To: Design
Subject: Kick-off, camera quadcopter drone with handset

Our toy retailers want a ready-to-fly camera quadcopter in the 500 mm class, for families who film from the air in parks and gardens. Plan for 50,000 sets a year.

**Craft**
- It fits a 570 mm square, 210 mm high, ready to fly, and weighs no more than 750 g.
- It flies nine minutes on a charge, at an average of 70 W.
- The pack is 7.4 V and suits our present USB charging lead, which ends in XT30 pins. The user changes it without tools and charges it outside the craft.
- It shoots 720p video, sent live to a phone and saved on a microSD card. The user sets the view by hand, from level to at least 25 degrees down.
- The camera stays 40 mm clear of the ground.
- It survives landing at 1 m/s on one foot.
- A slow, level touch against a wall must not reach the blades.
- A blocked rotor cuts the power within half a second.

**Handset**
- It has two thumb sticks and works at 60 m.
- It holds phones 58 to 78 mm wide, up to 250 g.
- It runs on dry cells from any shop. Under the toy safety rules they must be reachable only with a tool, and no screw may come loose from its cover.

**Conditions**
Outdoors in dry weather, 5 to 35 °C, on grass and dusty ground.

**Cost**
Aim for 30 dollars ex works for the complete set, without dry cells.

**Who makes it**
We are a toy company with our own assembly lines and test benches. Around us are the usual trade suppliers: sheet metal and wire shops, foundries, machine shops, plastics and rubber moulders, printers, foam converters, circuit board assemblers, and dealers in motors, batteries and fasteners.

The designer's answer:

**Nine minutes from a small pack**

Nine minutes at 70 W is 10.5 Wh. Two lithium cells of 2 Ah hold 7.4 × 2 = 14.8 Wh, so I land with 29% left. The rotors have to make that power enough. I plan on a flying mass of 650 g, below the limit, which is 1.6 N of lift per rotor.

Small propellers straight on fast motors would be the simplest layout. For the same lift and efficiency, power rises as the diameter falls. With 140 mm propellers, a hover that takes 67 W on 236 mm ones would take 113 W, and the same 10.5 Wh would last under six minutes. I choose 236 mm propellers on a 264 mm square. That makes 500 mm over the blades and leaves 28 mm between neighbouring tips.

Such a propeller hovers at about 3,700 rpm and takes 0.027 N m, or 10.5 W. Brushless motors could drive it directly, but each needs a three-phase controller, and four of those don't belong in a 30 dollar set. A brushed size 132 motor needs one transistor and a diode. It gives about 5 mN m at 3 A, so it needs a gear: 10 teeth into 57, a ratio of 5.7, brings 0.028 N m to the rotor. That is only 4% above hover. The motor would overheat in a long hover above about 670 g, so the motor, not the brief, sets my mass limit. Full throttle on a full pack, 0.05 N m at 5,000 rpm, is for bursts. It lifts (5,000/3,700)² = 1.8 times the weight.

**A gear train inside a plastic pod**

The module is 0.5, so the shafts stand 16.75 mm apart. Ten teeth would be undercut, and I shift them outward by 0.4 modules and the wheel's inward by as much. The pinion is brass, turned and hobbed, because only 1.1 mm of metal is left between its bore and its tooth roots. The wheel is moulded acetal, which runs dry on brass. At full throttle the teeth carry 0.05/0.01425 = 3.5 N.

Motor and rotor shaft must share one piece, or the tooth mesh depends on how the shells close. That piece is a polycarbonate holder, with the motor in a windowed cup and two 4 × 9 × 4 bearings 18.5 mm apart in a tube. Each motor takes in about 17 W and passes on 10.5 W, so some 6 W stays in the pod as heat. Polycarbonate stands that better than ABS. An E-clip under the lower bearing passes the lift into the holder, with 0.3 mm of end play.

The propeller hub has a blind bore with a flat, and its 1.5 mm web is clamped on the shaft's end. The screw therefore loads no bearing, and the hub can't go on upside down. Both hands of propeller fit every shaft, though, and a wrong one pushes down instead of up. So a clockwise hub has one raised bar on each side, an anticlockwise one has two, and the upper shell has as many grooves across each arm. The pod covers are all equal and couldn't show it.

**One skin as the structure**

Tubes with clamps and a canopy are the other way to build the frame. But a rotor lifts 2.9 N at most, 45 mm beyond the neck of its arm, which is 130 N mm. Tubes would add pieces to carry a load that hardly exists. At 50,000 a year, moulds pay. I make an X-shaped lower shell that carries everything, an upper shell that ends at the necks, and four equal pod covers from one mould. All are ABS with 1.3 mm walls. Vents and windows lean at 3 degrees, so that the mould steel closes on itself without slides. A bar splits each pod window into two slots under 4 mm wide. Without it the window, 8 mm wide, would let a small child's finger of 5.6 mm through to the gear. The bars take over a quarter of the opening, so the motors' heat in hover has to be tested with them in place before release.

The hard load comes from the ground. I choose four separate legs over two skids: a leg needs only a small mould, and a broken one comes off with one screw. The front feet stay about 55 degrees off the lens axis. I estimate 180 N on a leg's screw when one foot lands at 1 m/s. Two gussets therefore cross at its boss and lead the pull into ribs, a screw well and the arm's walls. I expect about 19 MPa there, still to be tested.

The guards are polypropylene, which bends rather than snaps. They run under the blades, where they take no room from the rotors.

**What the user handles**

A loose pack behind a door would leave a soft pouch and its leads in a child's hands. I put it in a welded cartridge that slides into the tail, latches, and meets an XT30 connector at the front of the bay. The same socket takes the charging lead. Above the pack are 2.5 mm for swelling, and a key on the lid refuses the cartridge upside down.

The camera is a ball between two cheeks. Foam washers squeezed from 1.5 to 1 mm are meant to hold its angle, which has to be tested after the foam has taken its set, and a post in a slot ends the travel at 30 degrees. Its yoke slides onto rails under the belly and snaps.

The handset runs on four AA cells. Their door has two captive screws. The phone sits between foam pads in a sprung clip, pressed with 3.2 N when shut and 10.8 N when wide open.

**Leads and building order**

The flight board sits at the centre, above the battery. Two heavy leads feed it 9 A in hover. Each motor carries 2.9 A, since its current runs on through the diode between pulses. Each arm carries a motor pair and a lighter pair for its lamp, in lanes beside the screw wells. A shunt on each motor lets the controller see a blocked rotor, which would draw 13 A, and stop all four within 0.2 s. It also stops them when its inertial sensor reads a knock above 4 g or a tilt beyond 60 degrees. The rotors alone give at most 1.8 g, and at 60 degrees full throttle lifts only 1.8 × 0.5 = 0.9 times the weight, so ordinary flight stays within both limits. They are still to be tested. A craft stopped in the air falls, and can hit someone below. That hazard stays open: before release, the harm from a fall has to be weighed against that from running blades.

Lenses, lamps and connectors go into the lower shell first, then the four finished drives, the bay roof and the flight board. The upper shell and pod covers close from below with 18 equal screws. Propellers, camera, legs, guards and battery follow. For service, a drive is loose after its propeller, two cover screws and two holder screws. Taking it away also means opening the back, because its plug is on the flight board. For that, all four legs, propellers and pod covers come off first.

**Against the brief**

- Size: met, 510 mm over the guards and 189 mm high.
- Mass: 650 g estimated, to be weighed.
- Nine minutes, 70 W: 9 A × 7.4 V is 67 W, and camera and lamps add about 3 W. To be tested.
- 7.4 V pack, XT30 pins, change without tools: met.
- 720p and microSD: met by the bought module. The live picture is to be tested.
- View: range met, 30 degrees. Its hold is to be tested. Ground clearance: met, about 46 mm with the camera fully tilted.
- Landing at 1 m/s: to be tested.
- Wall touch: the guards stand 5 mm beyond the blades at the worst heading. How far they bend is to be tested.
- Blocked rotor: designed for 0.2 s, to be tested.
- Two thumb sticks: met, both are drawn.
- Range of 60 m: to be tested.
- Phones: width met, 52 to 82 mm. Hold at 250 g is to be tested.
- Dry cells behind a tool: met, two screws hold the door. Captive screws: their 2 mm thread sits behind 1.7 mm holes in the door, but could be screwed or forced through, so a pull test must show that they stay.
- Weather and dust: to be tested, also with a cold pack at 5 °C and a long hover at 35 °C. Pods and back have open vents, so rain is excluded.
- Cost: not costed. Suppliers' prices have to be added up against the 30 dollars before release. Brushed motors, shared moulds and one screw for most joints serve it.

There are three weak spots, and all are still open. The motors hover at 97% of their rated current, on an estimated mass. If the craft weighs over 670 g or they overheat, it needs a stronger motor. The guards are slender and do nothing in a fast or tilted hit, in which the blades can cut someone. The controller's stop at a knock or a steep tilt comes only after the first touch, so before release the blades must pass a test for the cuts that remain possible. The camera's video chip relies on moving air, and will run hot if left streaming on the ground. It needs a cut-out that ends the stream in time, which isn't in the model yet.

design.py (build123d, millimetres) builds the pieces and their assembly, and ends with product, the parts list, where each made piece names the folder of its shop programs. Its other words: bodies: what moves as one, the first standing still; joins: how the copies of a body hold; joints: a tree, each at 0 in the pose drawn; holds_by: the pair that keeps a setting, or hand, or load; stops: copies that meet at the end of a range; couples: gears, screws, belts and cables; springs: their two ends; cables: drawn only; order: each copy with the way it comes from, and how far; show: about six seconds of the product at work; beside: lies by the product; yearly: how many are made in a year; spec: the ratings, loads, sizes and flows of such a product; drives: what moves each axis; balances: it walks, flies, swims or balances. Part 1 of 3:

FILE: design.py
"""Camera quadcopter, 500 mm class: four geared rotors in a moulded X-shaped shell, and its handset."""

import math
from functools import cache

from build123d import *


# ---- Airframe. Heights count from the seam between the shells; stations run along an arm from the centre.
SPAN = 264  # between neighbouring rotors
ARM = SPAN / math.sqrt(2)
SEAM = 134  # above the floor
ARMS = (-45, 45, 135, 225)  # near right, far right, far left, near left
HANDS = (-1, 1, -1, 1)  # 1 turns anticlockwise, seen from above
MARKS, MARK_AT = {-1: (0,), 1: (-1.5, 1.5)}, 112  # bars on the hubs of each hand, and grooves across their arms at this station
BLADE_ANGLES = (10, -25, -1, 97)
WALL, RIB, DRAFT, SHUT_DRAFT = 1.3, 0.9, 0.7, 3
ROOT_R, CORNER_R = 0.5, 0.8  # inside corners of mouldings: at ribs and thin walls, and between walls of 1.5 and more
LEDGE, LIP_OUT, LIP_IN, LIP_HIGH = 2.55, 1.55, 2.45, 1.2  # lip joint
WAIST, WAIST_SWEEP, NECK, POD_R = 57, 12, 142, 23
POD_CENTRE = ARM - 1.5
COVER_SEAM, COVER_GAP = 140, 0.2
# Section forms: end of the flat, place and height of the shoulder, height of the flank, as shares of the section
DOME, KEEL, DRUM = (0.42, 0.8, 0.92, 0.52), (0.5, 0.92, 1, 0.58), (0.66, 0.8, 1, 0.62)
# Control rows of the skins: station, half width, height, form
BACK_ROWS = ((0, WAIST, 29, DOME), (70, 24, 25, DOME), (94, 22, 19, DOME), (120, 14.5, 15, DOME), (NECK, 14, 12, DOME))
COVER_ROWS = ((NECK, 14, 12, DOME), (151, 14, 12, DOME), (158, 19, 27, DRUM), (170, POD_R, 27, DRUM), (POD_CENTRE, POD_R, 27, DRUM))
KEEL_ROWS = ((0, WAIST, -22, KEEL), (70, 24, -21, KEEL), (94, 22, -16, KEEL), (120, 14.5, -12, KEEL), (NECK, 14, -12, KEEL))
BOWL_ROWS = ((NECK, 14, -12, KEEL), (151, 14, -12, KEEL), (158, 19, -19, KEEL), (170, POD_R, -19, KEEL), (POD_CENTRE, POD_R, -19, KEEL))
CROWN, POD_TOP = BACK_ROWS[0][2], COVER_ROWS[-1][2]

# Thread-forming screws of 2 mm, their bosses and wells
SCREW_LONG, SCREW_SHORT, PILOT, CLEAR, BOSS = 8, 6, 1.6, 2.3, 4.2
WELL, WELL_BORE, WELL_HOLE, WELL_FLOOR, PILOT_DEEP = 6.6, 4.4, 2.6, 1.5, 7.8
ARM_WELLS = ((86, 8), (134, 0))  # station, height of the joint face
WAIST_WELL = (47, 6)
COVER_WELLS = (150, ARM + 17.6)
ROOT_RIB, ROOT_RIB_TOP, SIDE_RIBS, WIRE_LANE, WIRE_Z = 56.5, -8, (104, 118), 6.5, -2.4

# Vents, windows and the panel on the back
VENTS, VENT_WIDE, VENT_SILL, VENT_TOP = ((75, 20.6), (78.5, 19.7), (82, 18.8), (85.5, 17.9)), 1.3, 7.5, 24  # station, inner end
GILLS, GILL_WIDE, GILL_TURN = ((163, 11.5, 11), (158, 9.8, 9.5), (153, 8.2, 8)), 1.4, 18  # station, inner end, sill
WINDOW_ANGLES, WINDOW_WIDE, WINDOW_BAR, WINDOW_IN, WINDOW_SILL = (74, 117), 8, 3, 17.3, 12
FRAME_RIB, FRAME_PITCH, FRAME_PROUD = 1.1, 10.8, (1.2, 0.6)  # ribs beside the outer windows; proud at the shoulder and at the seam
COLLARS, COLLAR_HOLE, OIL_HOLE = ((22, 1.5), (17, 2.3)), 9, 3.5  # collar: diameter, height
PANEL_Y, PANEL_LONG, PANEL_WIDE, PANEL_GROOVE = -2.5, 61, 20, 1
PIP_PITCH, PIP_ROW, PIP_FIRST, PIP_LONG, PIP_WIDE = 7.7, 5.2, -3, 4.2, 1.8
PIPS = [(x, PIP_FIRST + PIP_PITCH * (k + (x == 0) / 2)) for x in (-PIP_ROW, 0, PIP_ROW) for k in range(3 if x == 0 else 4)]
GUIDE_Z, GUIDE_THICK, GUIDE_PEGS, PEG = 24.4, 1.2, (-8, 23.5), 2
BUTTON_Y, BUTTON_D, BUTTON_STOP, BUTTON_TOP, BUTTON_TRAVEL = -22, 11, 24.5, 29.2, 0.3
BUTTON_PLAY = 0.5  # over a button's flange, so that the shut case never holds its switch down
BUTTON_Z = BUTTON_STOP - BUTTON_PLAY

# Belly and battery bay
BELLY_WIDE, BELLY_LONG, BELLY_CORNER, BELLY_EDGE, BELLY_Z = 72, 106, 22, 7, -38
BAY_WIDE, BAY_FLOOR, BAY_MOUTH, BAY_RIBS, BAY_RAILS, BAY_RAIL_END = 39.6, -36, 54.5, (-20, 10), 15, 43
PACK, PACK_Y, PACK_PLAY, SWELL = (35, 85, 18), 12.5, 0.6, 2.5
PACK_PAD, PACK_PAD_X = (76, 6, 3.5), 13
CASE_FRONT, CASE_BACK, CASE_WIDE, CASE_WALL = -40.5, 70, 38.2, 1.1
PACK_Z = BAY_FLOOR + CASE_WALL
CASE_RIM = PACK_Z + PACK[2] + SWELL
CASE_RIB = CASE_RIM - 2  # top of the ribs in the tray, and of the stops before it
BAY_ROOF = CASE_RIM + CASE_WALL + 0.3
ROOF_ENDS, ROOF_RAIL, ROOF_RAIL_X, ROOF_SKIRT = (-37, 48), 1.6, 17.3, -19
ROOF_Z = BAY_ROOF + ROOF_RAIL
LATCH_ROOT, LATCH_Y, LATCH_TIP, LATCH_WIDE, LATCH_BARB, LATCH_SLOT = 38, 52.5, 67, 12, 1.1, 1.2
GRIP_RIBS, CASE_KEY_X, CASE_KEY_HIGH = (60.5, 63.2, 65.9), 10, 1.2
XT30, XT30_PITCH, OUTLET_LONG, OUTLET_FLANGE = (10.2, 5.2), 5, 7.5, (16, 2)  # mates with XT30 pins
XT30_Z = CASE_RIM - 0.1 - XT30[1] / 2
OUTLET_Y = CASE_FRONT + CASE_WALL + 0.2
INLET_LONG, INLET_GAP, INLET_EARS, INLET_EAR = 8, 0.3, 9, 2
INLET_Y, INLET_Z = CASE_FRONT - INLET_GAP - INLET_LONG / 2, XT30_Z - XT30[1] / 2

# Flight board
BOARD, BOARD_Z, BOARD_HOLE = (60, 66, 1.2), -6, 2.2
BOARD_HOLES = [(x * 26, y * 29) for x in (-1, 1) for y in (-1, 1)]
BOARD_TOP, BOARD_POST = BOARD_Z + BOARD[2], BOARD_Z - WALL
QUADRANTS = ((1, -1), (1, 1), (-1, 1), (-1, -1))
MOTOR_PORTS = [(x * 24.5, y * 20) for x, y in QUADRANTS]
LIGHT_PORTS = [(x * 18, y * 29) for x, y in QUADRANTS]
POWER_PORT, CAMERA_PORT, AERIAL_PAD, BAROMETER = (0, -29.5), (25, 0.7), (-9, 30), (10, -11)
# Sockets: width, depth, height, height with the plug, pitch
VH2, PH2, PH3, XT30_UP = (7.8, 8.4, 9, 15, 3.96), (5.9, 4.5, 6, 8, 2), (7.9, 4.5, 6, 8, 2), (*XT30, 7, 13, XT30_PITCH)
PH_PINS = 0.55  # the pins of a JST PH socket stand so far off the middle of its housing
SWITCH, SWITCH_HIGH, FOAM = (6, 6, 3.5), 5, (8, 8, 4)

# Arm lights
LENS_AT, LENS_LONG, LENS_WIDE, LENS_SEAT, LENS_FLANGE = 113, 29, 10, -9, 1.2
LIGHT_SCREW, LIGHT_PADS, LIGHT_PITCH, LIGHT_PEG, LIGHT_BOARD = 93.5, 102, 3.6, 128, (40, 10, 1)
LIGHT_Z = LENS_SEAT + LENS_FLANGE + 0.15
LIGHT_MIDDLE = LIGHT_SCREW - 3 + LIGHT_BOARD[0] / 2
PIPE_AT, PIPE_D, PIPE_HEAD, PIPE_SEAT = 123, 3, (4, 9, 1.8), 13.4

# Rotor drive, on the rotor's axis with +x outward
MODULE, PINION_TEETH, GEAR_TEETH, SHIFT, BACKLASH = 0.5, 10, 57, 0.4, 0.12
RATIO = GEAR_TEETH / PINION_TEETH
MOTOR_X = -MODULE * (PINION_TEETH + GEAR_TEETH) / 2
MOTOR_D, MOTOR_FLATS, MOTOR_LONG, MOTOR_BOSS, MOTOR_SHAFT, MOTOR_HOLES = 20, 15, 25, 6.5, 2, 6  # size 132 can
MOTOR_Z, MOTOR_EDGE, MOTOR_TAGS, TAG_Z = 12, 0.8, 4.6, -9.5
FLANGE, HOLDER_TOP, HOLDER_BOTTOM, TUBE_D, HOLDER_R = 1.6, 13.5, -9, 11.6, 0.7
CUP_WALL, CUP_WINDOW = 1.35, (7, 10)  # window: width, height
HOLDER_EARS, HOLDER_PEGS = (-5, 16), (6, 8.5)
BEARING_D, BEARING_WIDE, INNER_RING, OUTER_RING = 9, 4, 5.6, 7.4  # 684
SHAFT_D, SHAFT_FLAT, SHAFT_BOTTOM, SHAFT_TOP = 4, 1.6, -11.5, 40.5
CLIP_GROOVE, CLIP_THICK, END_PLAY, TAP_DEEP = 3.2, 0.6, 0.3, 4.5  # DIN 6799
CLIP_Z = HOLDER_BOTTOM - END_PLAY - CLIP_THICK
GEAR_Z, GEAR_FACE, GEAR_WEB, GEAR_GRIP, SLEEVE_D, SLEEVE_TOP = 15.6, 3.4, 1.2, 2.9, 7, 29.6
FLAT_FROM = GEAR_Z  # the gear is pressed home on the shoulder of the flat
GEAR_GATE = (SHAFT_FLAT + SLEEVE_D / 2) / 2
PINION_Z, PINION_FACE, PINION_BORE, PINION_SEAT = 15, 4.6, 2, 2.012

# Propeller. Blade rows: radius, leading edge, trailing edge, their heights, thickness
PROP_R, HUB_Z, HUB_D, HUB_WAIST, BLADE_EDGE = 118, 30, 15.6, 8, 0.8
HUB_WEB = 1.5  # screwed down on the end of the shaft, so that a propeller goes on one way up only
HUB_TOP = SHAFT_TOP + HUB_WEB
HUB_HIGH = HUB_TOP - HUB_Z
BLADE_ROWS = ((0, 3, -3, HUB_WAIST, HUB_WAIST, 2.4), (8, 5.5, -5.5, 10.4, 5.8, 2.4), (20, 9, -13, 11.6, 3.4, 2.3), (32, 10.6, -20, 12.2, 1.6, 2.1),
              (60, 10.2, -15.8, 12.7, 5.2, 1.8), (92, 8.2, -10.7, 13.3, 9.1, 1.5), (120, 6, -6.3, 13.8, 11.8, 1.2))
RETAINER_D, RETAINER_HIGH, RETAINER_FLOOR, RETAINER_SLOT = 9.4, 7.4, 1.5, 2.4
SNAP_Z, SNAP_DEEP, SNAP_RAMP, SNAP_RIB = 6.5, 0.24, 0.35, 5.5  # the retainer's four fingers spring over two ribs in the spinner
SPINNER_D, SPINNER_HIGH = 14, 13

# Guard, on the rotor's axis. Spoke rows: share of its length, height
GUARD_R, GUARD_CORNER, GUARD_CORNER_ANGLE, GUARD_BAND = 128, 13, 25.5, (2.8, 5.8)
GUARD_ROOT, GUARD_EYE, GUARD_PLATE, GUARD_PEGS = (21, 9), 27.5, 2.9, 7
SPOKE_ROWS = ((0, 4), (0.125, 7), (0.25, 10), (0.375, 13), (0.5, 16), (0.625, 19), (0.75, 21.7), (0.875, 23.7), (1, 24.5))

# Leg, from its screw. Control rows, evenly spaced from the top to the floor: back edge, depth, half width
LEG_AT, LEG_TOP, LEG_SOCKET, LEG_WALL, LEG_PLATE = 66, -15.5, -22, 1.7, 2.2
LEG_HIGH = SEAM + LEG_TOP
LEG_ROWS = ((-8, 20, 10), (-8, 20, 10), (-4, 19, 10), (29, 8, 3.5), (35, 10, 4.5), (40, 13, 5), (51, 17, 9), (52, 14, 6.5))
LEG_RIBS = (44, 68, 94)  # below the top

# Camera, about the centre of its ball
CAMERA_Y, CAMERA_Z, BALL_R, BALL_FLAT, TILT = -35.5, -65.1, 21.8, 17, 30
NOSE, NOSE_HOLE, BEZEL_D, BEZEL_FACE, LENS_D = 19, 22, 28, 23.2, 10
CASE_SCREWS, MODULE_SCREWS, MODULE_X, BEZEL_KEY = ((-10, -14), (14.6, -9)), ((-7.6, 8.8), (9.3, -7)), 3.2, 2
MODULE_EDGES, CHIP_AT, CHIP, HEAT_SINK = (-10, 12), (3, 2.5), (9, 1.5), (14, 5)
CARD, CARD_HOLDER, CARD_MOUTH = (11, 15, 1), (14, 1.8), -18.3  # microSD
BALL_VENTS, BALL_VENT_WIDE, BALL_VENT_SPAN = (45, 60, 75, 90, 145, 160, 175, 190), 1.6, (14.3, 18.5)  # from the top toward the back
CHEEK_IN, CHEEK_OUT, CHEEK_R, PIVOT_D, PIVOT_HEAD = 17.4, 22.3, 12.2, 7, 10
WASHER, WASHER_SEAT, PIVOT_SEAT, CHEEK_LEAD = (13.4, 1.5), 16.4, 15.6, (3, 0.45)  # lead-in: length, depth
PIVOT_LONG = CHEEK_OUT - 1.45 - PIVOT_SEAT  # under its head
YOKE_TOP, YOKE_PLATE, YOKE_BACK, STOP_ANGLE = BELLY_Z - 3.3, 1.5, -11, 4
RAIL_X, RAIL_LIP, RAIL_Y, RAIL_LONG, RAIL_GAP = 11, 2, -30, 18, 1.7
CATCH_ROOT, CATCH_Y, CATCH_WIDE, CATCH_DEEP = -31.5, -16.5, 8, 0.8
RAIL_MIDDLE, RAIL_BOTTOM = RAIL_X - RAIL_LIP / 2 + WALL / 2, BELLY_Z - RAIL_GAP - 1
GROMMET_BORE, GROMMET_NECK, GROMMET_D, GROMMET_GROOVE, GROMMET_LIP = 2.2, 4, 6, 1.5, 1
BELLY_PORT, PORT_BOARD, PORT_SCREWS, PORT_PADS, PORT_PITCH = (25.5, -4), (22, 11, 1.6), 8, 4.1, 2.6
PORT_Z = BELLY_Z + PH3[2]
PORT_HOLES = [(BELLY_PORT[0], BELLY_PORT[1] + side * PORT_SCREWS) for side in (-1, 1)]

# Handset, which lies beside the craft. Heights count from the floor; y points away from the pilot.
HANDSET_AT, HANDSET_TURN, HAND_SEAM, HAND_TOP, HAND_WALL = (-202, -19), 2, 22, 40, 2
HAND_NEAR, HAND_SIDE, HAND_FAR, HAND_CORNERS = -72, 84, 75, ((78, -64, 41), (75, 68, 30))  # corner: x, y, radius
HAND_UPPER, HAND_LOWER = (8, 10), (35, 12)  # lean of the wall, radius of the edge
HAND_WELLS, HAND_JOINT, HAND_BORE = [(side * x, y) for x, y in ((26, 56), (52, -38)) for side in (-1, 1)], 29, 6
STUB_X, STUB_D, STUB_TIP, PLINTH = 32, 9, 84, (57, 31, 13, 0.6)  # plinth: y, width, length, height
STICKS, STICK_PIVOT, STICK_TILT, DOME_R, DOME_HOLE, RING_OUT, RING_IN = [(-51, 21), (51, 21)], 20, 22, 16, 21, 52, 41
LEVER_D, LEVER_SEAT, LEVER_TOP, STEM_TOP, KNOB_FOOT, KNOB_TOP, KNOB_D = 4, 7, 12.4, 34, 29, 37, 15  # from the pivot
STRIP, STRIP_RIM, STRIP_SUNK, KEY_Y, KEY_D = (23, 87), 2, 0.8, 32, 15
KEY_Z, KEY_TOP = HAND_TOP - HAND_WALL - BUTTON_PLAY, HAND_TOP + 1.6
DASH, DASH_ROW, DASH_FIRST, DASH_PITCH = (2.6, 7), 6.2, -26.5, 14.3
DASHES = [(x, DASH_FIRST + DASH_PITCH * (k + (x == 0) / 2)) for x in (-DASH_ROW, 0, DASH_ROW) for k in range(3 if x == 0 else 4)]
RADIO_BOARD, RADIO_Y, RADIO_Z = (128, 38, 1.6), 30.5, 11.4
RADIO_HOLES = [(side * x, y) for x, y in ((57, 42), (32, 15.5), (15, 45.5)) for side in (-1, 1)]
RADIO_TOP, RADIO_AERIAL, RADIO_INLET_Y = RADIO_Z + RADIO_BOARD[2], (-27, 46), 14
CELL_D, CELL_LONG, CELL_PITCH, CELL_Z, CELL_BOX, CELL_BOX_Y = 14.3, 50.3, 14.8, 8.9, (59.6, 55.2, 16.2), -19  # four AA cells
CELLS = [CELL_PITCH * (k - 1.5) for k in range(4)]
CELL_ENDS, CELL_BOX_WALL = (1, -1, 1, -1), 1.6  # the end of the box that each cell's plus pole faces
CONTACT, CONTACT_PIP, CONTACT_SPRING, CONTACT_SLOT, CONTACT_LIP = 0.4, 0.6, 3.8, 0.5, (3.6, 1)
TAG_WIDE, TAG_TOP, TAG_BARB = 2.8, 21, 0.6
DOOR_THICK, DOOR_EAR, DOOR_CUP, DOOR_HOLE = 1.6, 37, 3.3, 1.7
DOOR_SCREW, DOOR_NECK = 12, (1.4, 6.5)  # neck: diameter, length
DOOR_PILOT, DOOR_BOSS = (DOOR_CUP - WELL_FLOOR + along + 0.3 for along in (DOOR_NECK[1], DOOR_SCREW))
CLIP_WIDE, CLIP_WALL, CLIP_ROOF, CLIP_NECK, CLIP_FROM, CLIP_MOUTH, CLIP_END, CLIP_TRAVEL = 30, 1.8, 31, 22, 80, 150, 163, 30
NEAR_JAW, FAR_JAW, JAW_PAD = (101, 52), (157, 42), (24, 8, 2)  # jaw: y of its face, height
CLIP_SCREWS, TONGUE_FROM, TONGUE_WALL, COVER_TONGUE = ((-6.2, 62), (6.2, 62)), 84, 1.5, 1.6
SPRING_D, SPRING_WIRE, SPRING_FREE, SPRING_LONG, SPRING_Z = 4.5, 0.5, 70, 57.5, 24.6
SPRING_FROM, TONGUE_Z, TONGUE_WIDE = TONGUE_FROM + TONGUE_WALL, HAND_SEAM + 0.1, CLIP_WIDE - 2 * CLIP_WALL - 0.4


# ---- Drafted features


def tan(degrees):
    return math.tan(math.radians(degrees))


def post(x, y, d, root, tip, draft=DRAFT):
    """A round post or core pin along z, d across at its tip."""
    high = abs(tip - root)
    plane = Plane((x, y, root), x_dir=(1, 0, 0), z_dir=(0, 0, tip - root))
    return Solid.make_cone(d / 2 + high * tan(draft), d / 2, high, plane) if draft else Solid.make_cylinder(d / 2, high, plane)


def pilot(x, y, mouth, floor):
    """The pilot hole of a thread-forming screw."""
    return post(x, y, PILOT - 0.12, mouth, floor, 0.55)


def pad(x, y, long, wide, r, root, tip, draft=DRAFT):
    """A rib, pad or pocket along z, long by wide at its tip, with corners of radius r."""
    grow = abs(tip - root) * tan(draft)
    long, wide, radius = long + 2 * grow, wide + 2 * grow, r + grow
    with BuildPart() as part:
        with BuildSketch(Plane((x, y, root))):
            if 2 * radius > min(long, wide) - 1e-6:
                SlotOverall(max(long, wide), min(long, wide), rotation=90 * (wide > long))
            elif r:
                RectangleRounded(long, wide, radius)
            else:
                Rectangle(long, wide)
        face, way = part.pending_faces[0], Vector(0, 0, tip - root)
        add(Solid.extrude_taper(face if tip > root else -face, way, draft) if draft else Solid.extrude(face, way))
    return part.part.solid()


def box(x0, x1, y0, y1, z0, z1):
    return Solid.make_box(abs(x1 - x0), abs(y1 - y0), abs(z1 - z0), Plane((min(x0, x1), min(y0, y1), min(z0, z1))))


def prism(plane, corners, half):
    """A polygon on a plane, extruded to both sides."""
    return Solid.extrude(Face(Wire.make_polygon([plane.offset(-half).from_local_coords(c) for c in corners])), plane.z_dir * 2 * half)


def turned(corners):
    """A body of revolution about z through (radius, height) corners."""
    return Solid.revolve(Face(Wire.make_polygon([(r, 0, z) for r, z in corners])), 360, Axis.Z)


def sharp_edges(shape, inside=True):
    """The sharp inside corners of a shape, or its sharp outside edges. The outside edges of a core leave inside corners in the piece."""
    faces, found = {}, ShapeList()
    for face in shape.faces():
        for edge in face.edges():
            neighbour = faces.setdefault(edge, face)
            if neighbour is not face:
                first, second = (side.normal_at(edge @ 0.5) for side in (neighbour, face))
                if first.get_angle(second) > 35 and (first.cross(second).dot(edge % 0.5) > 0) == inside:
                    found.append(edge)
    return found


def level(edge, low, high=None):
    """Whether an edge lies level at one height, or between two."""
    heights = [(edge @ share).Z for share in (0, 0.3, 0.6, 1)]
    return max(heights) - min(heights) < 1e-3 and low - 1e-3 < heights[0] < (low if high is None else high) + 1e-3


def on_arms(shapes):
    return [shape.rotate(Axis.Z, turn) for turn in ARMS for shape in shapes]


def both_sides(shapes, plane=Plane.XZ):
    return [*shapes, *(shape.mirror(plane) for shape in shapes)]


def along_x(shape):
    """Lays a feature that was drawn along z along x; its x and y become y and z."""
    return shape.moved(Plane.YZ.location)


def along_y(shape):
    """Lays a feature that was drawn along z along y; its y becomes -z."""
    return shape.rotate(Axis.X, -90)


# ---- Skins


def half_section(spine, rim, high, form, wall, ledge):
    """Control points from the spine out to the seam, sunk by the wall, and by the ledge at the seam."""
    flat, shoulder, full, flank = form
    way, wide = (rim - spine).normalized(), (rim - spine).length
    lean = tan(SHUT_DRAFT) * flank * abs(high)
    high -= math.copysign(1, high) * wall
    places = ((0, 1), (flat * wide, 1), (shoulder * wide - wall, full), (wide - lean - ledge, flank), (wide - ledge, 0))
    return [spine + way * out + Vector(0, 0, high * up) for out, up in places]


def arm_net(rows, wall, ledge):
    """Half an arm, from the waist to the neck. It leaves the waist square, so that neighbouring arms blend."""
    _, wide, high, form = rows[0]
    waist = half_section(Vector(), Vector(1, 1).normalized() * wide, high, form, wall, ledge)
    sweep = [point + Vector(WAIST_SWEEP, -WAIST_SWEEP) for point in waist]
    sweep[0] = Vector(sweep[1].X, 0, sweep[1].Z)
    return [waist, sweep, *(half_section(Vector(a, 0), Vector(a, w), h, f, wall, ledge) for a, w, h, f in rows[1:])]


def pod_net(rows, wall, ledge):
    """Half a pod, from the neck to its centre. Where it flares, the inside follows further out."""
    shifts = (0, 0.6 * wall, 1.2 * wall, 0.6 * wall, 0)
    return [half_section(Vector(a + s, 0), Vector(a + s, w), h, f, wall, ledge) for (a, w, h, f), s in zip(rows, shifts)]


@cache
def skin(side, wall=0.0, ledge=None):
    """The solid X with its four pods above (1) or below (-1) the seam; with a wall, the room inside it."""
    arm_rows, pod_rows = (BACK_ROWS, COVER_ROWS) if side > 0 else (KEEL_ROWS, BOWL_ROWS)
    arm, pod = arm_net(arm_rows, wall, ledge or wall), pod_net(pod_rows, wall, ledge or wall)
    nose = Face.revolve(Edge.make_bezier(*pod[-1]), -90, Axis((POD_CENTRE, 0, 0), (0, 0, 1)))
    sheet = Shell(on_arms(both_sides([Face.make_bezier_surface(arm), Face.make_bezier_surface(pod), nose])))
    rim = Wire([edge for edge in sheet.edges() if abs(edge.center().Z) < 1e-4])
    return Solid(Shell([*sheet.faces(), Face(rim)])).fix()


def seam_face(inset):
    return skin(-1, WALL, inset).faces().filter_by(GeomType.PLANE)[0]


def between_necks(gap):
    """All that lies inboard of the four seams between upper shell and pod covers, which lean for draft."""
    side = 2 * (COVER_SEAM + gap - 40 * tan(SHUT_DRAFT))
    return pad(0, 0, side, side, 0, -40, 40, SHUT_DRAFT).rotate(Axis.Z, ARMS[0])


def shell_wells():
    """x, y and height of the joint face of the ten screws between the shells."""
    on_arm = [(*tuple(Vector(a, 0).rotate(Axis.Z, turn))[:2], z) for turn in ARMS for a, z in ARM_WELLS]
    return on_arm + [(side * WAIST_WELL[0], 0, WAIST_WELL[1]) for side in (-1, 1)]


def all_wells():
    return shell_wells() + [(*tuple(Vector(a, 0).rotate(Axis.Z, turn))[:2], 0) for turn in ARMS for a in COVER_WELLS]


# ---- Lower shell


def belly(wall=0.0):
    with BuildPart() as part:
        add(pad(0, 0, BELLY_WIDE - 2 * wall, BELLY_LONG - 2 * wall, BELLY_CORNER - wall, 0 if wall else -2, BELLY_Z + wall, 2))
        fillet(part.faces().sort_by(Axis.Z)[0].edges(), BELLY_EDGE - wall)
    return part.part.solid()


def leg_section(back, deep, half, z):
    """Control points of a leg's D-shaped section, from one back corner round to the other."""
    side = ((0, 1), (0.55, 0.96), (1.08, 0.85))
    return [Vector(back + deep * x, half * y, z) for x, y in (*side, (1.12, 0), *((x, -y) for x, y in side[::-1]))]


def leg_seat(grow, z0, z1, spread):
    """The leg's top section, grown all round, and spreading by so much from z0 to z1."""
    back, deep, half = LEG_ROWS[0]
    rings = [leg_section(LEG_AT + back - g, deep + 2 * g, half + g, z) for g, z in ((grow, z0), (grow + spread, z1))]
    return Solid.make_loft([Wire([Edge.make_bezier(*ring), Edge.make_line(ring[-1], ring[0])]) for ring in rings], ruled=True)


def bay_mouth():
    """The opening that the battery slides through, with a notch for its key."""
    root, tip = BAY_MOUTH + 25, BAY_MOUTH - 11
    mouth = pad(0, -(BAY_FLOOR + BAY_ROOF) / 2, BAY_WIDE, BAY_ROOF - BAY_FLOOR, 0.8, root, tip, 0.6)
    return along_y(mouth.fuse(pad(CASE_KEY_X, -BAY_ROOF, 2.4, 2 * CASE_KEY_HIGH, 0.4, root, tip, 0.6)))


def rail_windows():
    """The steel that reaches through the floor to form the upper side of each camera rail's lip."""
    return [pad(side * (RAIL_X - RAIL_LIP / 2 - 0.1), RAIL_Y, RAIL_LIP + 0.2, RAIL_LONG, 0, BELLY_Z + 3, BELLY_Z - RAIL_GAP, SHUT_DRAFT) for side in (-1, 1)]


def port_window():
    """The camera's socket looks through it; it leads in from inside."""
    return pad(*BELLY_PORT, PH3[1] + 0.8, PH3[0] + 0.8, 0.3, BELLY_Z + WALL + 0.2, BELLY_Z, 8)


def lower_pockets():
    """What is sunk into the lower shell from outside."""
    wells = [post(x, y, WELL_BORE, -30, z - WELL_FLOOR) for x, y, z in all_wells()]
    pedestals = [post(x, y, WELL_BORE, BELLY_Z - 1, BOARD_Z - PILOT_DEEP - 1.5) for x, y in BOARD_HOLES]
    on_arm = [leg_seat(0.15, LEG_TOP, LEG_SOCKET - 1, 0.35), pad(LENS_AT, 0, LENS_LONG + 0.3, LENS_WIDE + 0.3, LENS_WIDE, -22, LENS_SEAT, 1)]
    return wells + pedestals + on_arms(on_arm)


def well_wall(x, y, root, tip):
    """The outside of a screw well, set out from the centre of the craft."""
    return post(0, math.hypot(x, y), WELL, root, tip).rotate(Axis.Z, math.degrees(math.atan2(-x, y)))


def lower_fittings():
    """Wells, bosses, seats and ribs inside the lower shell."""
    ear_x, ear_y = HOLDER_EARS
    on_arm = [leg_seat(1.45, LEG_TOP + WALL, -25, 0.3), post(LEG_AT, 0, BOSS, LEG_TOP, LEG_TOP + PILOT_DEEP),
              pad(LENS_AT, 0, LENS_LONG + 3.4, LENS_WIDE + 3.4, LENS_WIDE, -22, LENS_SEAT), post(LIGHT_SCREW, 0, BOSS, -22, LIGHT_Z),
              pad(ROOT_RIB, 0, RIB, 80, 0, -25, ROOT_RIB_TOP, 0.5)]
    # two gussets cross at the leg's boss, and carry its pull to the root rib, the first well and the arm's walls
    well = ARM_WELLS[0][0]
    on_arm += [pad((ROOT_RIB + well) / 2, 0, well - ROOT_RIB, RIB, 0, -25, ROOT_RIB_TOP, 0.5), pad(LEG_AT, 0, RIB, 66, 0, -25, ROOT_RIB_TOP, 0.5)]
    for station, _ in ARM_WELLS:
        lanes = [pad(station, side * WIRE_LANE, 4, 3.6, 0, 1, WIRE_Z - 1.2, 2) for side in (-1, 1)]
        on_arm += pad(station, 0, RIB, 56, 0, -22, -0.5, 0.5).cut(*lanes).solids()
    on_arm += both_sides([*(pad(station, 20, RIB, 21, 0, -20, -0.5, 0.5) for station in SIDE_RIBS),
                          post(ARM + ear_x, ear_y, BOSS, -20, 0), pad(ARM + ear_x, ear_y + 4.5, RIB, 6, 0, -20, -1, 0.5),
                          post(ARM + HOLDER_PEGS[0], HOLDER_PEGS[1], 3, -20, 0)])
    wells = [well_wall(x, y, -25, z) for x, y, z in all_wells()]
    pedestals = [post(x, y, WELL, BELLY_Z, BOARD_Z - PILOT_DEEP - 0.3) for x, y in BOARD_HOLES] + [post(x, y, BOSS, BOARD_Z - PILOT_DEEP - 1, BOARD_POST) for x, y in BOARD_HOLES]
    bay = both_sides([*(pad(BAY_WIDE / 2 + 10, y, 20, RIB, 0, BELLY_Z, -23, 0.5) for y in BAY_RIBS),
                      post(INLET_EARS, INLET_Y, BOSS, BELLY_Z, INLET_Z),
                      pad(INLET_EARS, INLET_Y - 6, RIB, 9, 0, BELLY_Z, INLET_Z - 2, 0.5)], Plane.YZ)
    # the cartridge slides on two rails, and stops on their raised ends just past its latch, before its socket meets the connector
    rail = pad(BAY_RAILS, BAY_RAIL_END - BELLY_LONG / 2, RIB, BELLY_LONG, 0, BELLY_Z, CASE_RIB, 0.5)
    rails = both_sides([rail.cut(pad(BAY_RAILS, CASE_FRONT + BELLY_LONG / 2, 4, BELLY_LONG, 0, CASE_RIM, BAY_FLOOR, 0.5))], Plane.YZ)
    port = [post(x, y, BOSS, BELLY_Z, PORT_Z) for x, y in PORT_HOLES]
    return on_arms(on_arm) + wells + pedestals + bay + rails + port


def lower_holes():
    """Pilot and clearance holes."""
    ear_x, ear_y = HOLDER_EARS
    through = [post(x, y, WELL_HOLE, z + 1, z - WELL_FLOOR - 0.5, 0) for x, y, z in all_wells()]
    on_arm = [pilot(LIGHT_SCREW, 0, LIGHT_Z + 1, LIGHT_Z - 6.5), pilot(LEG_AT, 0, LEG_TOP - 0.5, LEG_TOP + PILOT_DEEP + 1),
              pilot(ARM + GUARD_EYE, 0, 1, -PILOT_DEEP - 1), *both_sides([pilot(ARM + ear_x, ear_y, 1, -13)]),
              *(pad(ARM + MOTOR_X + 4 + 4 * k, 0, 1.8, 8, 1, -22, -15, 1) for k in range(4))]
    board = [pilot(x, y, BOARD_Z + 1, BOARD_Z - PILOT_DEEP) for x, y in BOARD_HOLES]
    inlet = [pilot(side * INLET_EARS, INLET_Y, INLET_Z + 1, INLET_Z - 12) for side in (-1, 1)]
    port = [port_window(), *(pilot(x, y, PORT_Z + 1, BELLY_Z + 1) for x, y in PORT_HOLES)]
    return through + on_arms(on_arm) + board + inlet + port


def guard_notches():
    """Where the pegs of a guard pass the wall of its pod."""
    return both_sides([pad(ARM + 19.5, GUARD_PEGS, 7, 2.9, 0, 0, GUARD_PLATE + 0.1, SHUT_DRAFT)])


def make_lower_shell():
    with BuildPart() as room:
        add([skin(-1, WALL, LEDGE), belly(WALL)])
        add(lower_fittings(), mode=Mode.SUBTRACT)
        fillet([edge for edge in sharp_edges(room.part, False) if not level(edge, ROOT_RIB_TOP, 0)], ROOT_R)
    with BuildPart() as lip:
        add(Solid.extrude(Face(seam_face(LIP_OUT).outer_wire(), [seam_face(LIP_IN).outer_wire()]), (0, 0, LIP_HIGH)))
        add(on_arms([box(ARM + 12, ARM + 25, -GUARD_PEGS - 2, GUARD_PEGS + 2, -1, 2)]), mode=Mode.SUBTRACT)
    with BuildPart() as shell:
        add([skin(-1), belly()])
        fillet(sharp_edges(shell.part), CORNER_R)
        add(pad(0, BAY_MOUTH - 8, BAY_WIDE + 3.4, 16, 1.5, -9, BELLY_Z))
        # sockets for the legs and lugs for the guards
        add(on_arms([leg_seat(1.4, LEG_SOCKET, LEG_TOP + 1, 0.4), post(ARM + GUARD_EYE, 0, 5.6, 0, -PILOT_DEEP + 1), pad(ARM + 23, 0, 6, 3, 0, 0, -5)]))
        add(room.part, mode=Mode.SUBTRACT)
        add(lip.part)
        add([well_wall(x, y, 0, z) for x, y, z in all_wells() if z])
        add(on_arms(both_sides([post(ARM + HOLDER_PEGS[0], HOLDER_PEGS[1], PEG - 0.2, 0, FLANGE + 0.6, 1)])))
        # rails for the camera, closed at their back ends
        add([pad(side * RAIL_MIDDLE, RAIL_Y + 0.8, RAIL_LIP + WALL, RAIL_LONG + 1.2, 0, BELLY_Z, RAIL_BOTTOM) for side in (-1, 1)])
        # two teeth, behind which the yoke's barb catches
        add([pad(side * CATCH_WIDE / 4, CATCH_Y - 3, 1.2, 6, 0, BELLY_Z, RAIL_BOTTOM) for side in (-1, 1)])
        add([*lower_pockets(), bay_mouth(), *rail_windows()], mode=Mode.SUBTRACT)
        add(lower_holes(), mode=Mode.SUBTRACT)
    return shell.part


def roof_cups():
    """They slip over the posts of the flight board."""
    return [post(x, y, BOSS + 0.3, ROOF_Z, BOARD_POST) for x, y in BOARD_HOLES]


def make_bay_roof():
    """Its rails and skirts guide the cartridge from the mouth to the connector."""
    (front, back), (post_x, post_y) = ROOF_ENDS, BOARD_HOLES[-1]
    skirt, middle, top, cup, beam_top = BAY_WIDE / 2 + 0.4, (front + back) / 2, ROOF_Z + CASE_WALL, BOSS + 2.7, BOARD_POST - 0.3
    beam, margin = cup + 2 * (BOARD_Z - beam_top) * tan(DRAFT), 2 * ROOT_R
    with BuildPart() as roof:
        with BuildSketch(Plane.XY.offset(ROOF_Z)) as plate:
            with Locations((0, middle)):
                Rectangle(2 * (skirt + 0.5 + margin), back - front + 2 * margin)
            with Locations((0, -post_y), (0, post_y)):
                SlotCenterToCenter(2 * post_x, beam + 2 * margin)
            fillet(plate.vertices().filter_by_position(Axis.X, 1 - post_x, post_x - 1), margin)
            with Locations((0, -post_y / 2 + 1.5), (0, post_y / 2 - 1.5)):
                RectangleRounded(2 * ROOF_RAIL_X - 6, post_y - 9, 3, mode=Mode.SUBTRACT)
        extrude(amount=CASE_WALL)
        add(both_sides([pad(x, middle, 1, back - front, 0, ROOF_Z, tip) for x, tip in ((skirt, ROOF_SKIRT), (ROOF_RAIL_X, BAY_ROOF))], Plane.YZ))
        # two open beams, each with a cup at both ends
        add([pad(0, end * post_y, 2 * post_x + beam, beam, beam, top, beam_top) for end in (-1, 1)])
        add([pad(0, end * post_y, 2 * post_x - cup, cup - 2 * RIB, 1.5, beam_top, top) for end in (-1, 1)], mode=Mode.SUBTRACT)
        fillet(sharp_edges(roof.part), ROOT_R)
        add([post(x, y, cup, beam_top, BOARD_Z) for x, y in BOARD_HOLES])
        # lead-ins
        ramps = [prism(Plane.YZ.offset(x), [(back + margin - long, tip), (back + margin, tip), (back + margin, end)], half)
                 for x, long, tip, end, half in ((ROOF_RAIL_X, 6, BAY_ROOF, ROOF_Z, 1.2), (skirt, 12, ROOF_SKIRT, BAY_ROOF, 1))]
        add(both_sides(ramps, Plane.YZ), mode=Mode.SUBTRACT)
        add([*roof_cups(), *(post(x, y, CLEAR, BOARD_POST - 1, BOARD_Z + 1, 0) for x, y in BOARD_HOLES)], mode=Mode.SUBTRACT)
    return roof.part


# ---- Upper shell and pod cover


def vent_blade(station, inner):
    """The steel that forms one vent; it shuts on the core with its leaning sides."""
    with BuildPart() as blade:
        add(pad(station, inner + 6, VENT_WIDE, 12, 0, VENT_TOP, VENT_SILL, SHUT_DRAFT))
        fillet(blade.edges().filter_by(lambda corner: not level(corner, VENT_SILL, VENT_TOP)), ROOT_R)
    return blade.part.solid()


def upper_pockets():
    """Vents beside the nose and the tail, and the seats of the light pipes."""
    vents = [vent_blade(a, inner).rotate(Axis.Z, ARMS[1]) for a, inner in VENTS]
    seats = on_arms([pad(PIPE_AT, 0, PIPE_HEAD[0] + 0.3, PIPE_HEAD[1] + 0.3, PIPE_HEAD[0], 18, PIPE_SEAT, 1)])
    return both_sides(both_sides(vents), Plane.YZ) + seats


def make_upper_shell():
    with BuildPart() as room:
        add(skin(1, WALL))
        add([post(x, y, BOSS, CROWN, z) for x, y, z in shell_wells()], mode=Mode.SUBTRACT)
        ribs = [pad(a, 0, RIB, 50, 0, CROWN, z + 7, 0.5) for a, z in ARM_WELLS]
        seats = [pad(PIPE_AT, 0, PIPE_HEAD[0] + 2.4, PIPE_HEAD[1] + 2.4, 4, 18, PIPE_SEAT - WALL), post(PIPE_AT, 0, PIPE_D + 2.2, PIPE_SEAT, PIPE_SEAT - 4)]
        add(on_arms(ribs + seats), mode=Mode.SUBTRACT)
        add([post(0, BUTTON_Y, BUTTON_D + 2.8, CROWN, BUTTON_STOP), *(post(0, y, 3.2, CROWN, GUIDE_Z + GUIDE_THICK) for y in GUIDE_PEGS)], mode=Mode.SUBTRACT)
        add([post(0, y, PEG, CROWN, GUIDE_Z - 0.3, 0) for y in GUIDE_PEGS], mode=Mode.SUBTRACT)
    with BuildPart() as groove:
        with BuildSketch(Plane.XY.offset(CROWN - 6)):
            with Locations((0, PANEL_Y)):
                SlotOverall(PANEL_LONG, PANEL_WIDE, rotation=90)
                SlotOverall(PANEL_LONG - 2 * PANEL_GROOVE, PANEL_WIDE - 2 * PANEL_GROOVE, rotation=90, mode=Mode.SUBTRACT)
        extrude(amount=8)
        add([pad(MARK_AT + mark, 0, 1.2, 8, 0, 5, CROWN, 0).rotate(Axis.Z, turn) for turn, hand in zip(ARMS, HANDS) for mark in MARKS[hand]])
        add(skin(1, 0.35), mode=Mode.SUBTRACT)
    with BuildPart() as shell:
        add(skin(1))
        add([room.part, groove.part], mode=Mode.SUBTRACT)
        add(between_necks(0), mode=Mode.INTERSECT)
        add(upper_pockets(), mode=Mode.SUBTRACT)
        add([pilot(x, y, z - 1, z + (11.3 if y else 10.6)) for x, y, z in shell_wells()], mode=Mode.SUBTRACT)
        add([pad(x, y, PIP_WIDE + 0.3, PIP_LONG + 0.3, PIP_WIDE, CROWN - 4, CROWN + 1, 1) for x, y in PIPS], mode=Mode.SUBTRACT)
        add([post(0, BUTTON_Y, BUTTON_D + 0.4, BUTTON_STOP - 1, CROWN + 1), *on_arms([post(PIPE_AT, 0, PIPE_D, PIPE_SEAT - 5, PIPE_SEAT + 1, 0)])], mode=Mode.SUBTRACT)
    return shell.part


def in_pod(shape, turn=ARMS[0]):
    """Brings a shape of the airframe to the axis of one rotor."""
    return shape.rotate(Axis.Z, -turn).translate((-ARM, 0, 0))


def cover_pockets():
    """Four windows, each split by a bar that keeps a child's finger from the gear, and six gills."""
    slot, middle = (WINDOW_WIDE - WINDOW_BAR) / 2, (WINDOW_WIDE + WINDOW_BAR) / 4
    windows = [pad(WINDOW_IN + 6, side * middle, 12, slot, 0.6, POD_TOP + 2, WINDOW_SILL, SHUT_DRAFT).rotate(Axis.Z, turn).translate((POD_CENTRE - ARM, 0, 0))
               for turn in WINDOW_ANGLES for side in (-1, 1)]
    gills = [pad(0, 7, GILL_WIDE, 14, 0.4, POD_TOP, sill, SHUT_DRAFT).rotate(Axis.Z, GILL_TURN).translate((a - ARM, inner, 0)) for a, inner, sill in GILLS]
    return both_sides(windows + gills)


def collars(wall=0.0):
    return [post(0, 0, d - 2 * wall, POD_TOP - 3 - wall, POD_TOP + high - wall, 20) for d, high in COLLARS]


def window_frames():
    """A rib on each side of the two outer windows, from the shoulder down to the seam."""
    section = half_section(Vector(), Vector(POD_R, 0), POD_TOP, DRUM, *(-proud for proud in FRAME_PROUD))
    with BuildPart() as ribs:
        with BuildSketch(Plane.XZ):
            with BuildLine():
                Bezier(*((corner.X, corner.Z) for corner in section))
                Polyline((section[-1].X, 0), (0, 0), (0, section[0].Z))
            make_face()
        revolve(axis=Axis.Z)
        add(Part(both_sides([pad(WINDOW_IN + 4, FRAME_PITCH / 2, 12, FRAME_RIB, 0, 0, POD_TOP)])), mode=Mode.INTERSECT)
    return both_sides([rib.rotate(Axis.Z, WINDOW_ANGLES[0]).translate((POD_CENTRE - ARM, 0, 0)) for rib in ribs.solids()])


def make_pod_cover():
    neck_x, nose_x = (a - ARM for a in COVER_WELLS)
    with BuildPart() as room:
        add([in_pod(skin(1, WALL)), *collars(WALL)])
        add([post(neck_x, 0, BOSS, POD_TOP, 0), pad(nose_x + 2.5, 0, BOSS + 4.6, BOSS - 0.4, BOSS, POD_TOP, 0, 0.6)], mode=Mode.SUBTRACT)
    with BuildPart() as cover:
        add([in_pod(skin(1)), *collars(), *window_frames()])
        add(box(-60, 40, -40, 40, -1, 40), mode=Mode.INTERSECT)
        add([room.part, in_pod(between_necks(COVER_GAP))], mode=Mode.SUBTRACT)
        add(cover_pockets() + [notch.translate((-ARM, 0, 0)) for notch in guard_notches()], mode=Mode.SUBTRACT)
        add([pilot(neck_x, 0, -1, 12.5), pilot(nose_x, 0, -1, 10.5)], mode=Mode.SUBTRACT)
        add([post(0, 0, COLLAR_HOLE, POD_TOP - 2, POD_TOP + 3, 1), post(MOTOR_X, 0, OIL_HOLE, POD_TOP - 8, POD_TOP + 3, 1)], mode=Mode.SUBTRACT)
    return cover.part


# ---- Rotor drive


def teeth(count, shift, thinner):
    """The outline of an involute spur gear, with a tooth on +x."""
    pitch = MODULE * count / 2
    base, tip, root = pitch * math.cos(math.radians(20)), pitch + MODULE * (1 + shift), pitch - MODULE * (1.25 - shift)
    involute = lambda r: math.tan(math.acos(min(base / r, 1))) - math.acos(min(base / r, 1))
    half = lambda r: math.degrees((MODULE * (math.pi / 2 + 2 * shift * tan(20)) - thinner) / (2 * pitch) + involute(pitch) - involute(r))
    at = lambda r, angle: Vector(r, 0).rotate(Axis.Z, angle)
    start, step, edges = max(base, root), 360 / count, []
    flank = (start, (start + tip) / 2, tip)
    for k in range(count):
        for side in (-1, 1):
            edges.append(Edge.make_three_point_arc(*(at(r, k * step + side * half(r)) for r in flank)))
            if root < base:
                edges.append(Edge.make_line(*(at(r, k * step + side * half(base)) for r in (root, base))))
        edges.append(Edge.make_line(at(tip, k * step - half(tip)), at(tip, k * step + half(tip))))
        edges.append(Edge.make_line(at(root, k * step + half(start)), at(root, (k + 1) * step - half(start))))
    return Face(Wire(edges))


def flatted_bore(root, tip, play, draft):
    """A hole that takes the rotor shaft or a stick's lever, with its flat."""
    size = SHAFT_D + play
    return (post(0, 0, size, root, tip, draft) & pad(SHAFT_FLAT - SHAFT_D, 0, 2 * SHAFT_D + play, 2 * size, 0, root, tip, draft)).solid()


def motor_can(grow, root, tip, draft, edge=0.0):
    """The flat-sided can, or the cup round it, with its upper edge rounded."""
    with BuildPart() as can:
        add(post(MOTOR_X, 0, MOTOR_D + 2 * grow, root, tip, draft))
        add(pad(MOTOR_X, 0, MOTOR_FLATS + 2 * grow, 2 * MOTOR_D, 0, root, tip, draft), mode=Mode.INTERSECT)
        if edge:
            fillet(sharp_edges(can.part, False).filter_by(lambda corner: not level(corner, root, tip)), edge + 1)
            fillet(can.faces().sort_by(Axis.Z)[-1].edges(), edge)
    return can.part.solid()


def cup_windows():
    """They let air to the can at its round ends and its inboard flat, and up through the flange."""
    wide, high = CUP_WINDOW
    return [pad(across / 2 + CUP_WALL / 2 - 0.6, 0, CUP_WALL + 2.4, wide, HOLDER_R, 0, high, SHUT_DRAFT).rotate(Axis.Z, turn).translate((MOTOR_X, 0, 0))
            for across, turn in ((MOTOR_D, 90), (MOTOR_FLATS, 180), (MOTOR_D, 270))]


def make_motor_holder():
    ear_x, ear_y = HOLDER_EARS
    peg_x, peg_y = HOLDER_PEGS
    half = [(peg_x + 3, peg_y + 2.5), (ear_x + 2.5, ear_y + 3), (ear_x - 3, ear_y + 3), (MOTOR_X - 5, 13.5), (MOTOR_X - 11.5, 7)]
    with BuildPart() as holder:
        with BuildSketch() as outline:
            Polygon(*half, *((x, -y) for x, y in half[::-1]), align=None)
            fillet(outline.vertices(), 2.5)
        extrude(amount=FLANGE, taper=1)
        add([post(0, 0, TUBE_D, FLANGE, HOLDER_TOP), post(0, 0, TUBE_D, 0, HOLDER_BOTTOM), motor_can(CUP_WALL, FLANGE, HOLDER_TOP, DRAFT, HOLDER_R + CUP_WALL)])
        add([pad(-7, 0, 4, 1.6, 0, FLANGE, HOLDER_TOP - 3), pad(0, 0, 1.2, 21, 0, FLANGE, 7)])
        fillet(sharp_edges(holder.part).filter_by(lambda corner: not level(corner, FLANGE + 1, HOLDER_TOP)), HOLDER_R)
        add([motor_can(0.1, -1, MOTOR_Z, DRAFT, HOLDER_R), post(MOTOR_X, 0, MOTOR_BOSS + 0.05, MOTOR_Z - 1, HOLDER_TOP + 1, 0)], mode=Mode.SUBTRACT)
        add(cup_windows(), mode=Mode.SUBTRACT)
        # seats for two 684 bearings, with lead-ins
        seat, rest = BEARING_D / 2 - 0.02, OUTER_RING / 2 + 0.15
        add(turned([(0, HOLDER_BOTTOM), (seat + 0.25, HOLDER_BOTTOM), (seat, HOLDER_BOTTOM + 1.1), (seat, HOLDER_BOTTOM + BEARING_WIDE), (rest + 0.2, HOLDER_BOTTOM + BEARING_WIDE),
                    (rest, HOLDER_TOP - BEARING_WIDE), (seat, HOLDER_TOP - BEARING_WIDE), (seat, HOLDER_TOP - 1.1), (seat + 0.25, HOLDER_TOP), (0, HOLDER_TOP)]), mode=Mode.SUBTRACT)
        add(both_sides([post(ear_x, ear_y, CLEAR, -1, FLANGE + 1, 0), post(peg_x, peg_y, PEG + 0.1, -1, FLANGE + 1, 0),
                        post(MOTOR_X, MOTOR_HOLES, CLEAR, MOTOR_Z - 1, HOLDER_TOP + 1, 0)]), mode=Mode.SUBTRACT)
    return holder.part


def make_motor():
    bottom = MOTOR_Z - MOTOR_LONG
    with BuildPart() as motor:
        add([motor_can(0, bottom, MOTOR_Z, 0, MOTOR_EDGE), post(MOTOR_X, 0, MOTOR_BOSS, MOTOR_Z, HOLDER_TOP, 0), post(MOTOR_X, 0, 7, bottom, bottom - 1.5, 0)])
        add(both_sides([box(MOTOR_X - MOTOR_FLATS / 2 - 1.5, MOTOR_X, MOTOR_TAGS - 0.2, MOTOR_TAGS + 0.2, TAG_Z - 1, TAG_Z + 1)]))
        add([post(MOTOR_X, 0, 13.4, bottom + 4, MOTOR_Z - 4.5, 0), post(MOTOR_X, 0, MOTOR_SHAFT + 0.04, bottom, HOLDER_TOP, 0)], mode=Mode.SUBTRACT)
        add(both_sides([post(MOTOR_X, MOTOR_HOLES, 2, MOTOR_Z - 3.8, MOTOR_Z, 0)]), mode=Mode.SUBTRACT)
    return motor.part


def make_armature():
    bottom = MOTOR_Z - MOTOR_LONG
    with BuildPart() as armature:
        add([post(0, 0, MOTOR_SHAFT, bottom + 0.1, PINION_Z + PINION_FACE + 0.2, 0), post(0, 0, 12.8, bottom + 4.1, MOTOR_Z - 4.6, 0)])
        add(post(0, 0, PINION_SEAT, PINION_Z, PINION_Z + PINION_FACE, 0))
    return armature.part


def make_pinion():
    with BuildPart() as pinion:
        extrude(teeth(PINION_TEETH, SHIFT, 0), amount=PINION_FACE, dir=(0, 0, 1))
        r = PINION_BORE / 2
        add(turned([(0, 0), (r, 0), (r, PINION_FACE - 0.3), (r + 0.3, PINION_FACE), (0, PINION_FACE)]), mode=Mode.SUBTRACT)
    return pinion.part

def make_main_gear():
    rim_in = MODULE * GEAR_TEETH / 2 - 2.4
    web = (GEAR_FACE - GEAR_WEB) / 2
    with BuildPart() as gear:
        extrude(teeth(GEAR_TEETH, -SHIFT, BACKLASH), amount=GEAR_FACE, dir=(0, 0, 1))
        add([post(0, 0, 2 * rim_in, 0, web, 3), post(0, 0, 2 * rim_in, GEAR_FACE, GEAR_FACE - web, 3)], mode=Mode.SUBTRACT)
        add([post(0, 0, SLEEVE_D, web, SLEEVE_TOP - GEAR_Z), turned([(0, HOLDER_TOP - GEAR_Z), (INNER_RING / 2 + 0.3, HOLDER_TOP - GEAR_Z), (SLEEVE_D / 2 + 0.1, -1), (SLEEVE_D / 2 + 0.2, web), (0, web)])])
        with PolarLocations(7.8, 6):
            Hole(2.6)
        # tight on the shaft within the wheel, and eased above it
        add([post(0, 0, SHAFT_D - 0.06, HOLDER_TOP - GEAR_Z, 0, 2), flatted_bore(0, GEAR_GRIP, -0.06, 0), flatted_bore(SLEEVE_TOP - GEAR_Z + 1, GEAR_GRIP, 0.02, 0.6)], mode=Mode.SUBTRACT)
        add(post(0, 0, SHAFT_D - 0.2, HOLDER_TOP - GEAR_Z, HOLDER_TOP - GEAR_Z + 0.3, 45), mode=Mode.SUBTRACT)
    return gear.part


def make_rotor_shaft():
    r, groove = SHAFT_D / 2, CLIP_GROOVE / 2
    with BuildPart() as shaft:
        add(turned([(0, SHAFT_BOTTOM), (r - 0.3, SHAFT_BOTTOM), (r, SHAFT_BOTTOM + 0.3), (r, CLIP_Z), (groove, CLIP_Z), (groove, CLIP_Z + CLIP_THICK + 0.1),
                    (r, CLIP_Z + CLIP_THICK + 0.1), (r, SHAFT_TOP - 0.3), (r - 0.3, SHAFT_TOP), (0, SHAFT_TOP)]))
        add([box(SHAFT_FLAT, SHAFT_D, -SHAFT_D, SHAFT_D, FLAT_FROM, SHAFT_TOP + 1), post(0, 0, 2, SHAFT_TOP, SHAFT_TOP - TAP_DEEP, 0)], mode=Mode.SUBTRACT)
        add(turned([(0, SHAFT_TOP), (0.8, SHAFT_TOP), (0.8, SHAFT_TOP - TAP_DEEP - 1.5), (0, SHAFT_TOP - TAP_DEEP - 2)]), mode=Mode.SUBTRACT)
    return shaft.part


def make_ring(outer, inner, high):
    with BuildPart() as ring:
        Cylinder(outer / 2, high, align=(Align.CENTER, Align.CENTER, Align.MIN))
        Hole(inner / 2)
    return ring.part


def make_outer_ring():
    with BuildPart() as ring:
        add(turned([(INNER_RING / 2 + 0.02, 0.3), (OUTER_RING / 2, 0.3), (OUTER_RING / 2, 0), (BEARING_D / 2, 0), (BEARING_D / 2, BEARING_WIDE),
                    (OUTER_RING / 2, BEARING_WIDE), (OUTER_RING / 2, BEARING_WIDE - 0.3), (INNER_RING / 2 + 0.02, BEARING_WIDE - 0.3)]))
    return ring.part


def make_clip():
    with BuildPart() as clip:
        with BuildSketch():
            Circle(3.5)
            Circle(CLIP_GROOVE / 2, mode=Mode.SUBTRACT)
            Rectangle(4, 0.85 * CLIP_GROOVE, align=(Align.MIN, Align.CENTER), mode=Mode.SUBTRACT)
        extrude(amount=CLIP_THICK)
    return clip.part


# ---- Propeller


def blade_rows(step=4):
    """The blade's rows at even steps of radius."""
    rows = []
    for r in range(0, BLADE_ROWS[-1][0] + 1, step):
        a, b = next((a, b) for a, b in zip(BLADE_ROWS, BLADE_ROWS[1:]) if r <= b[0])
        rows.append([u + (v - u) * (r - a[0]) / (b[0] - a[0]) for u, v in zip(a, b)])
    return rows


def camber_line(row, hand, lift=0.0, swell=0.0):
    """Leading edge, middle and trailing edge of a cambered section."""
    r, lead, trail, z_lead, z_trail, _ = row
    arch = 0.04 * (lead - trail) * min(r / 16, 1)
    return [Vector(r, hand * lead, z_lead + lift), Vector(r, hand * (lead + trail) / 2, (z_lead + z_trail) / 2 + 2 * (arch + swell) + lift), Vector(r, hand * trail, z_trail + lift)]


def airfoil(row, hand):
    back, face = (camber_line(row, hand, side * BLADE_EDGE / 2, side * (row[5] - BLADE_EDGE) / 2) for side in (1, -1))
    return Wire([Edge.make_bezier(*back), Edge.make_line(back[2], face[2]), Edge.make_bezier(*face[::-1]), Edge.make_line(face[0], back[0])])


def hub_hollow():
    """The hub is cored from below, between four ribs."""
    ring = turned([(SLEEVE_D / 2 - 0.1, -1), (HUB_D / 2 - 1.5, -1), (HUB_D / 2 - 1.7, HUB_HIGH - 1.8), (SLEEVE_D / 2 + 0.1, HUB_HIGH - 1.8)])
    return ring.cut(pad(0, 0, HUB_D, 1.1, 0, HUB_HIGH, -2), pad(0, 0, 1.1, HUB_D, 0, HUB_HIGH, -2)).solids()


def propeller(hand):
    """Raised bars on two sides of the hub, one for clockwise and two for anticlockwise, match the grooves across its arm."""
    r = HUB_D / 2
    with BuildPart() as blade:
        add(Solid.make_loft([airfoil(row, hand) for row in blade_rows()[1:]]))
        with BuildSketch():
            with Locations((PROP_R, 0)):
                Rectangle(8, 20)
            with Locations((PROP_R - 5, 0)):
                RectangleRounded(10, 14.6, 4.5, mode=Mode.SUBTRACT)
        extrude(amount=20, mode=Mode.SUBTRACT)
    with BuildPart() as prop:
        add(turned([(0, 0), (r - 0.2, 0), (r, HUB_WAIST), (r - 0.1, HUB_HIGH - 0.5), (r - 0.6, HUB_HIGH), (0, HUB_HIGH)]))
        add([blade.part, blade.part.rotate(Axis.Z, 180)])
        add([pad(mark, side * (r - 0.5), 1, 1.7, 0, HUB_WAIST + 0.1, HUB_HIGH - 1) for mark in MARKS[hand] for side in (-1, 1)])
        add([*hub_hollow(), flatted_bore(-1, HUB_HIGH - HUB_WEB, 0.02, 0.55), post(0, 0, CLEAR, 0, HUB_HIGH + 1, 0)], mode=Mode.SUBTRACT)
        add(flatted_bore(0, 0.35, 0.1, 45), mode=Mode.SUBTRACT)  # lead-in
    return prop.part


def make_propeller_cw():
    return propeller(-1)


def make_propeller_ccw():
    return propeller(1)


def retainer_slots():
    return [pad(0, 0, 6 * RETAINER_D, RETAINER_SLOT, 0, RETAINER_HIGH, RETAINER_FLOOR, SHUT_DRAFT).rotate(Axis.Z, turn) for turn in (0, 90)]


def make_retainer():
    r, barb = RETAINER_D / 2, RETAINER_D / 2 + SNAP_DEEP
    with BuildPart() as retainer:
        add(turned([(CLEAR / 2, 0), (r - 0.07, 0), (r, SNAP_Z - SNAP_RAMP), (barb, SNAP_Z), (barb, SNAP_Z + 0.2), (r - 0.1, RETAINER_HIGH),
                    (r - 0.85, RETAINER_HIGH), (r - 0.95, RETAINER_FLOOR), (CLEAR / 2, RETAINER_FLOOR)]))
        add(retainer_slots(), mode=Mode.SUBTRACT)
    return retainer.part


def make_spinner():
    r, crest, bore = SPINNER_D / 2, RETAINER_D / 2, RETAINER_D / 2 + SNAP_DEEP
    ribs = turned([(bore + 0.3, 0.1), (crest + 0.07, 0.9), (crest, SNAP_Z - SNAP_RAMP), (bore + SNAP_DEEP, SNAP_Z + SNAP_RAMP)])
    with BuildPart() as spinner:
        with BuildSketch(Plane.XZ):
            with BuildLine():
                Bezier((r, 0), (r - 0.1, 0.66 * SPINNER_HIGH), (0.6 * r, SPINNER_HIGH), (0, SPINNER_HIGH))
                Line((0, SPINNER_HIGH), (0, SPINNER_HIGH - WALL))
                Bezier((0, SPINNER_HIGH - WALL), (0.5 * bore, SPINNER_HIGH - WALL), (bore - 0.5, 0.72 * SPINNER_HIGH), (bore, SNAP_Z + 0.5))
                Polyline((bore, SNAP_Z + 0.5), (bore + 0.1, 0), (r, 0))
            make_face()
        revolve(axis=Axis.Z)
        add(ribs & pad(0, 0, SNAP_RIB, SPINNER_D, 0, RETAINER_HIGH, 0))
    return spinner.part


# ---- Guard and leg


def guard_path():
    """The spoke's two ends in plan, the centre of the corner, and where the corner meets the rim."""
    start = Vector(*GUARD_ROOT)
    centre = Vector(GUARD_R - GUARD_CORNER, 0).rotate(Axis.Z, GUARD_CORNER_ANGLE)
    reach = centre - start
    end = start + reach.normalized().rotate(Axis.Z, math.degrees(math.asin(GUARD_CORNER / reach.length))) * math.sqrt(reach.length ** 2 - GUARD_CORNER ** 2)
    return start, end, centre, centre.normalized() * GUARD_R


def band(at, way):
    return Wire([Edge.make_ellipse(GUARD_BAND[1] / 2, GUARD_BAND[0] / 2, Plane(at, x_dir=(0, 0, 1), z_dir=way))])
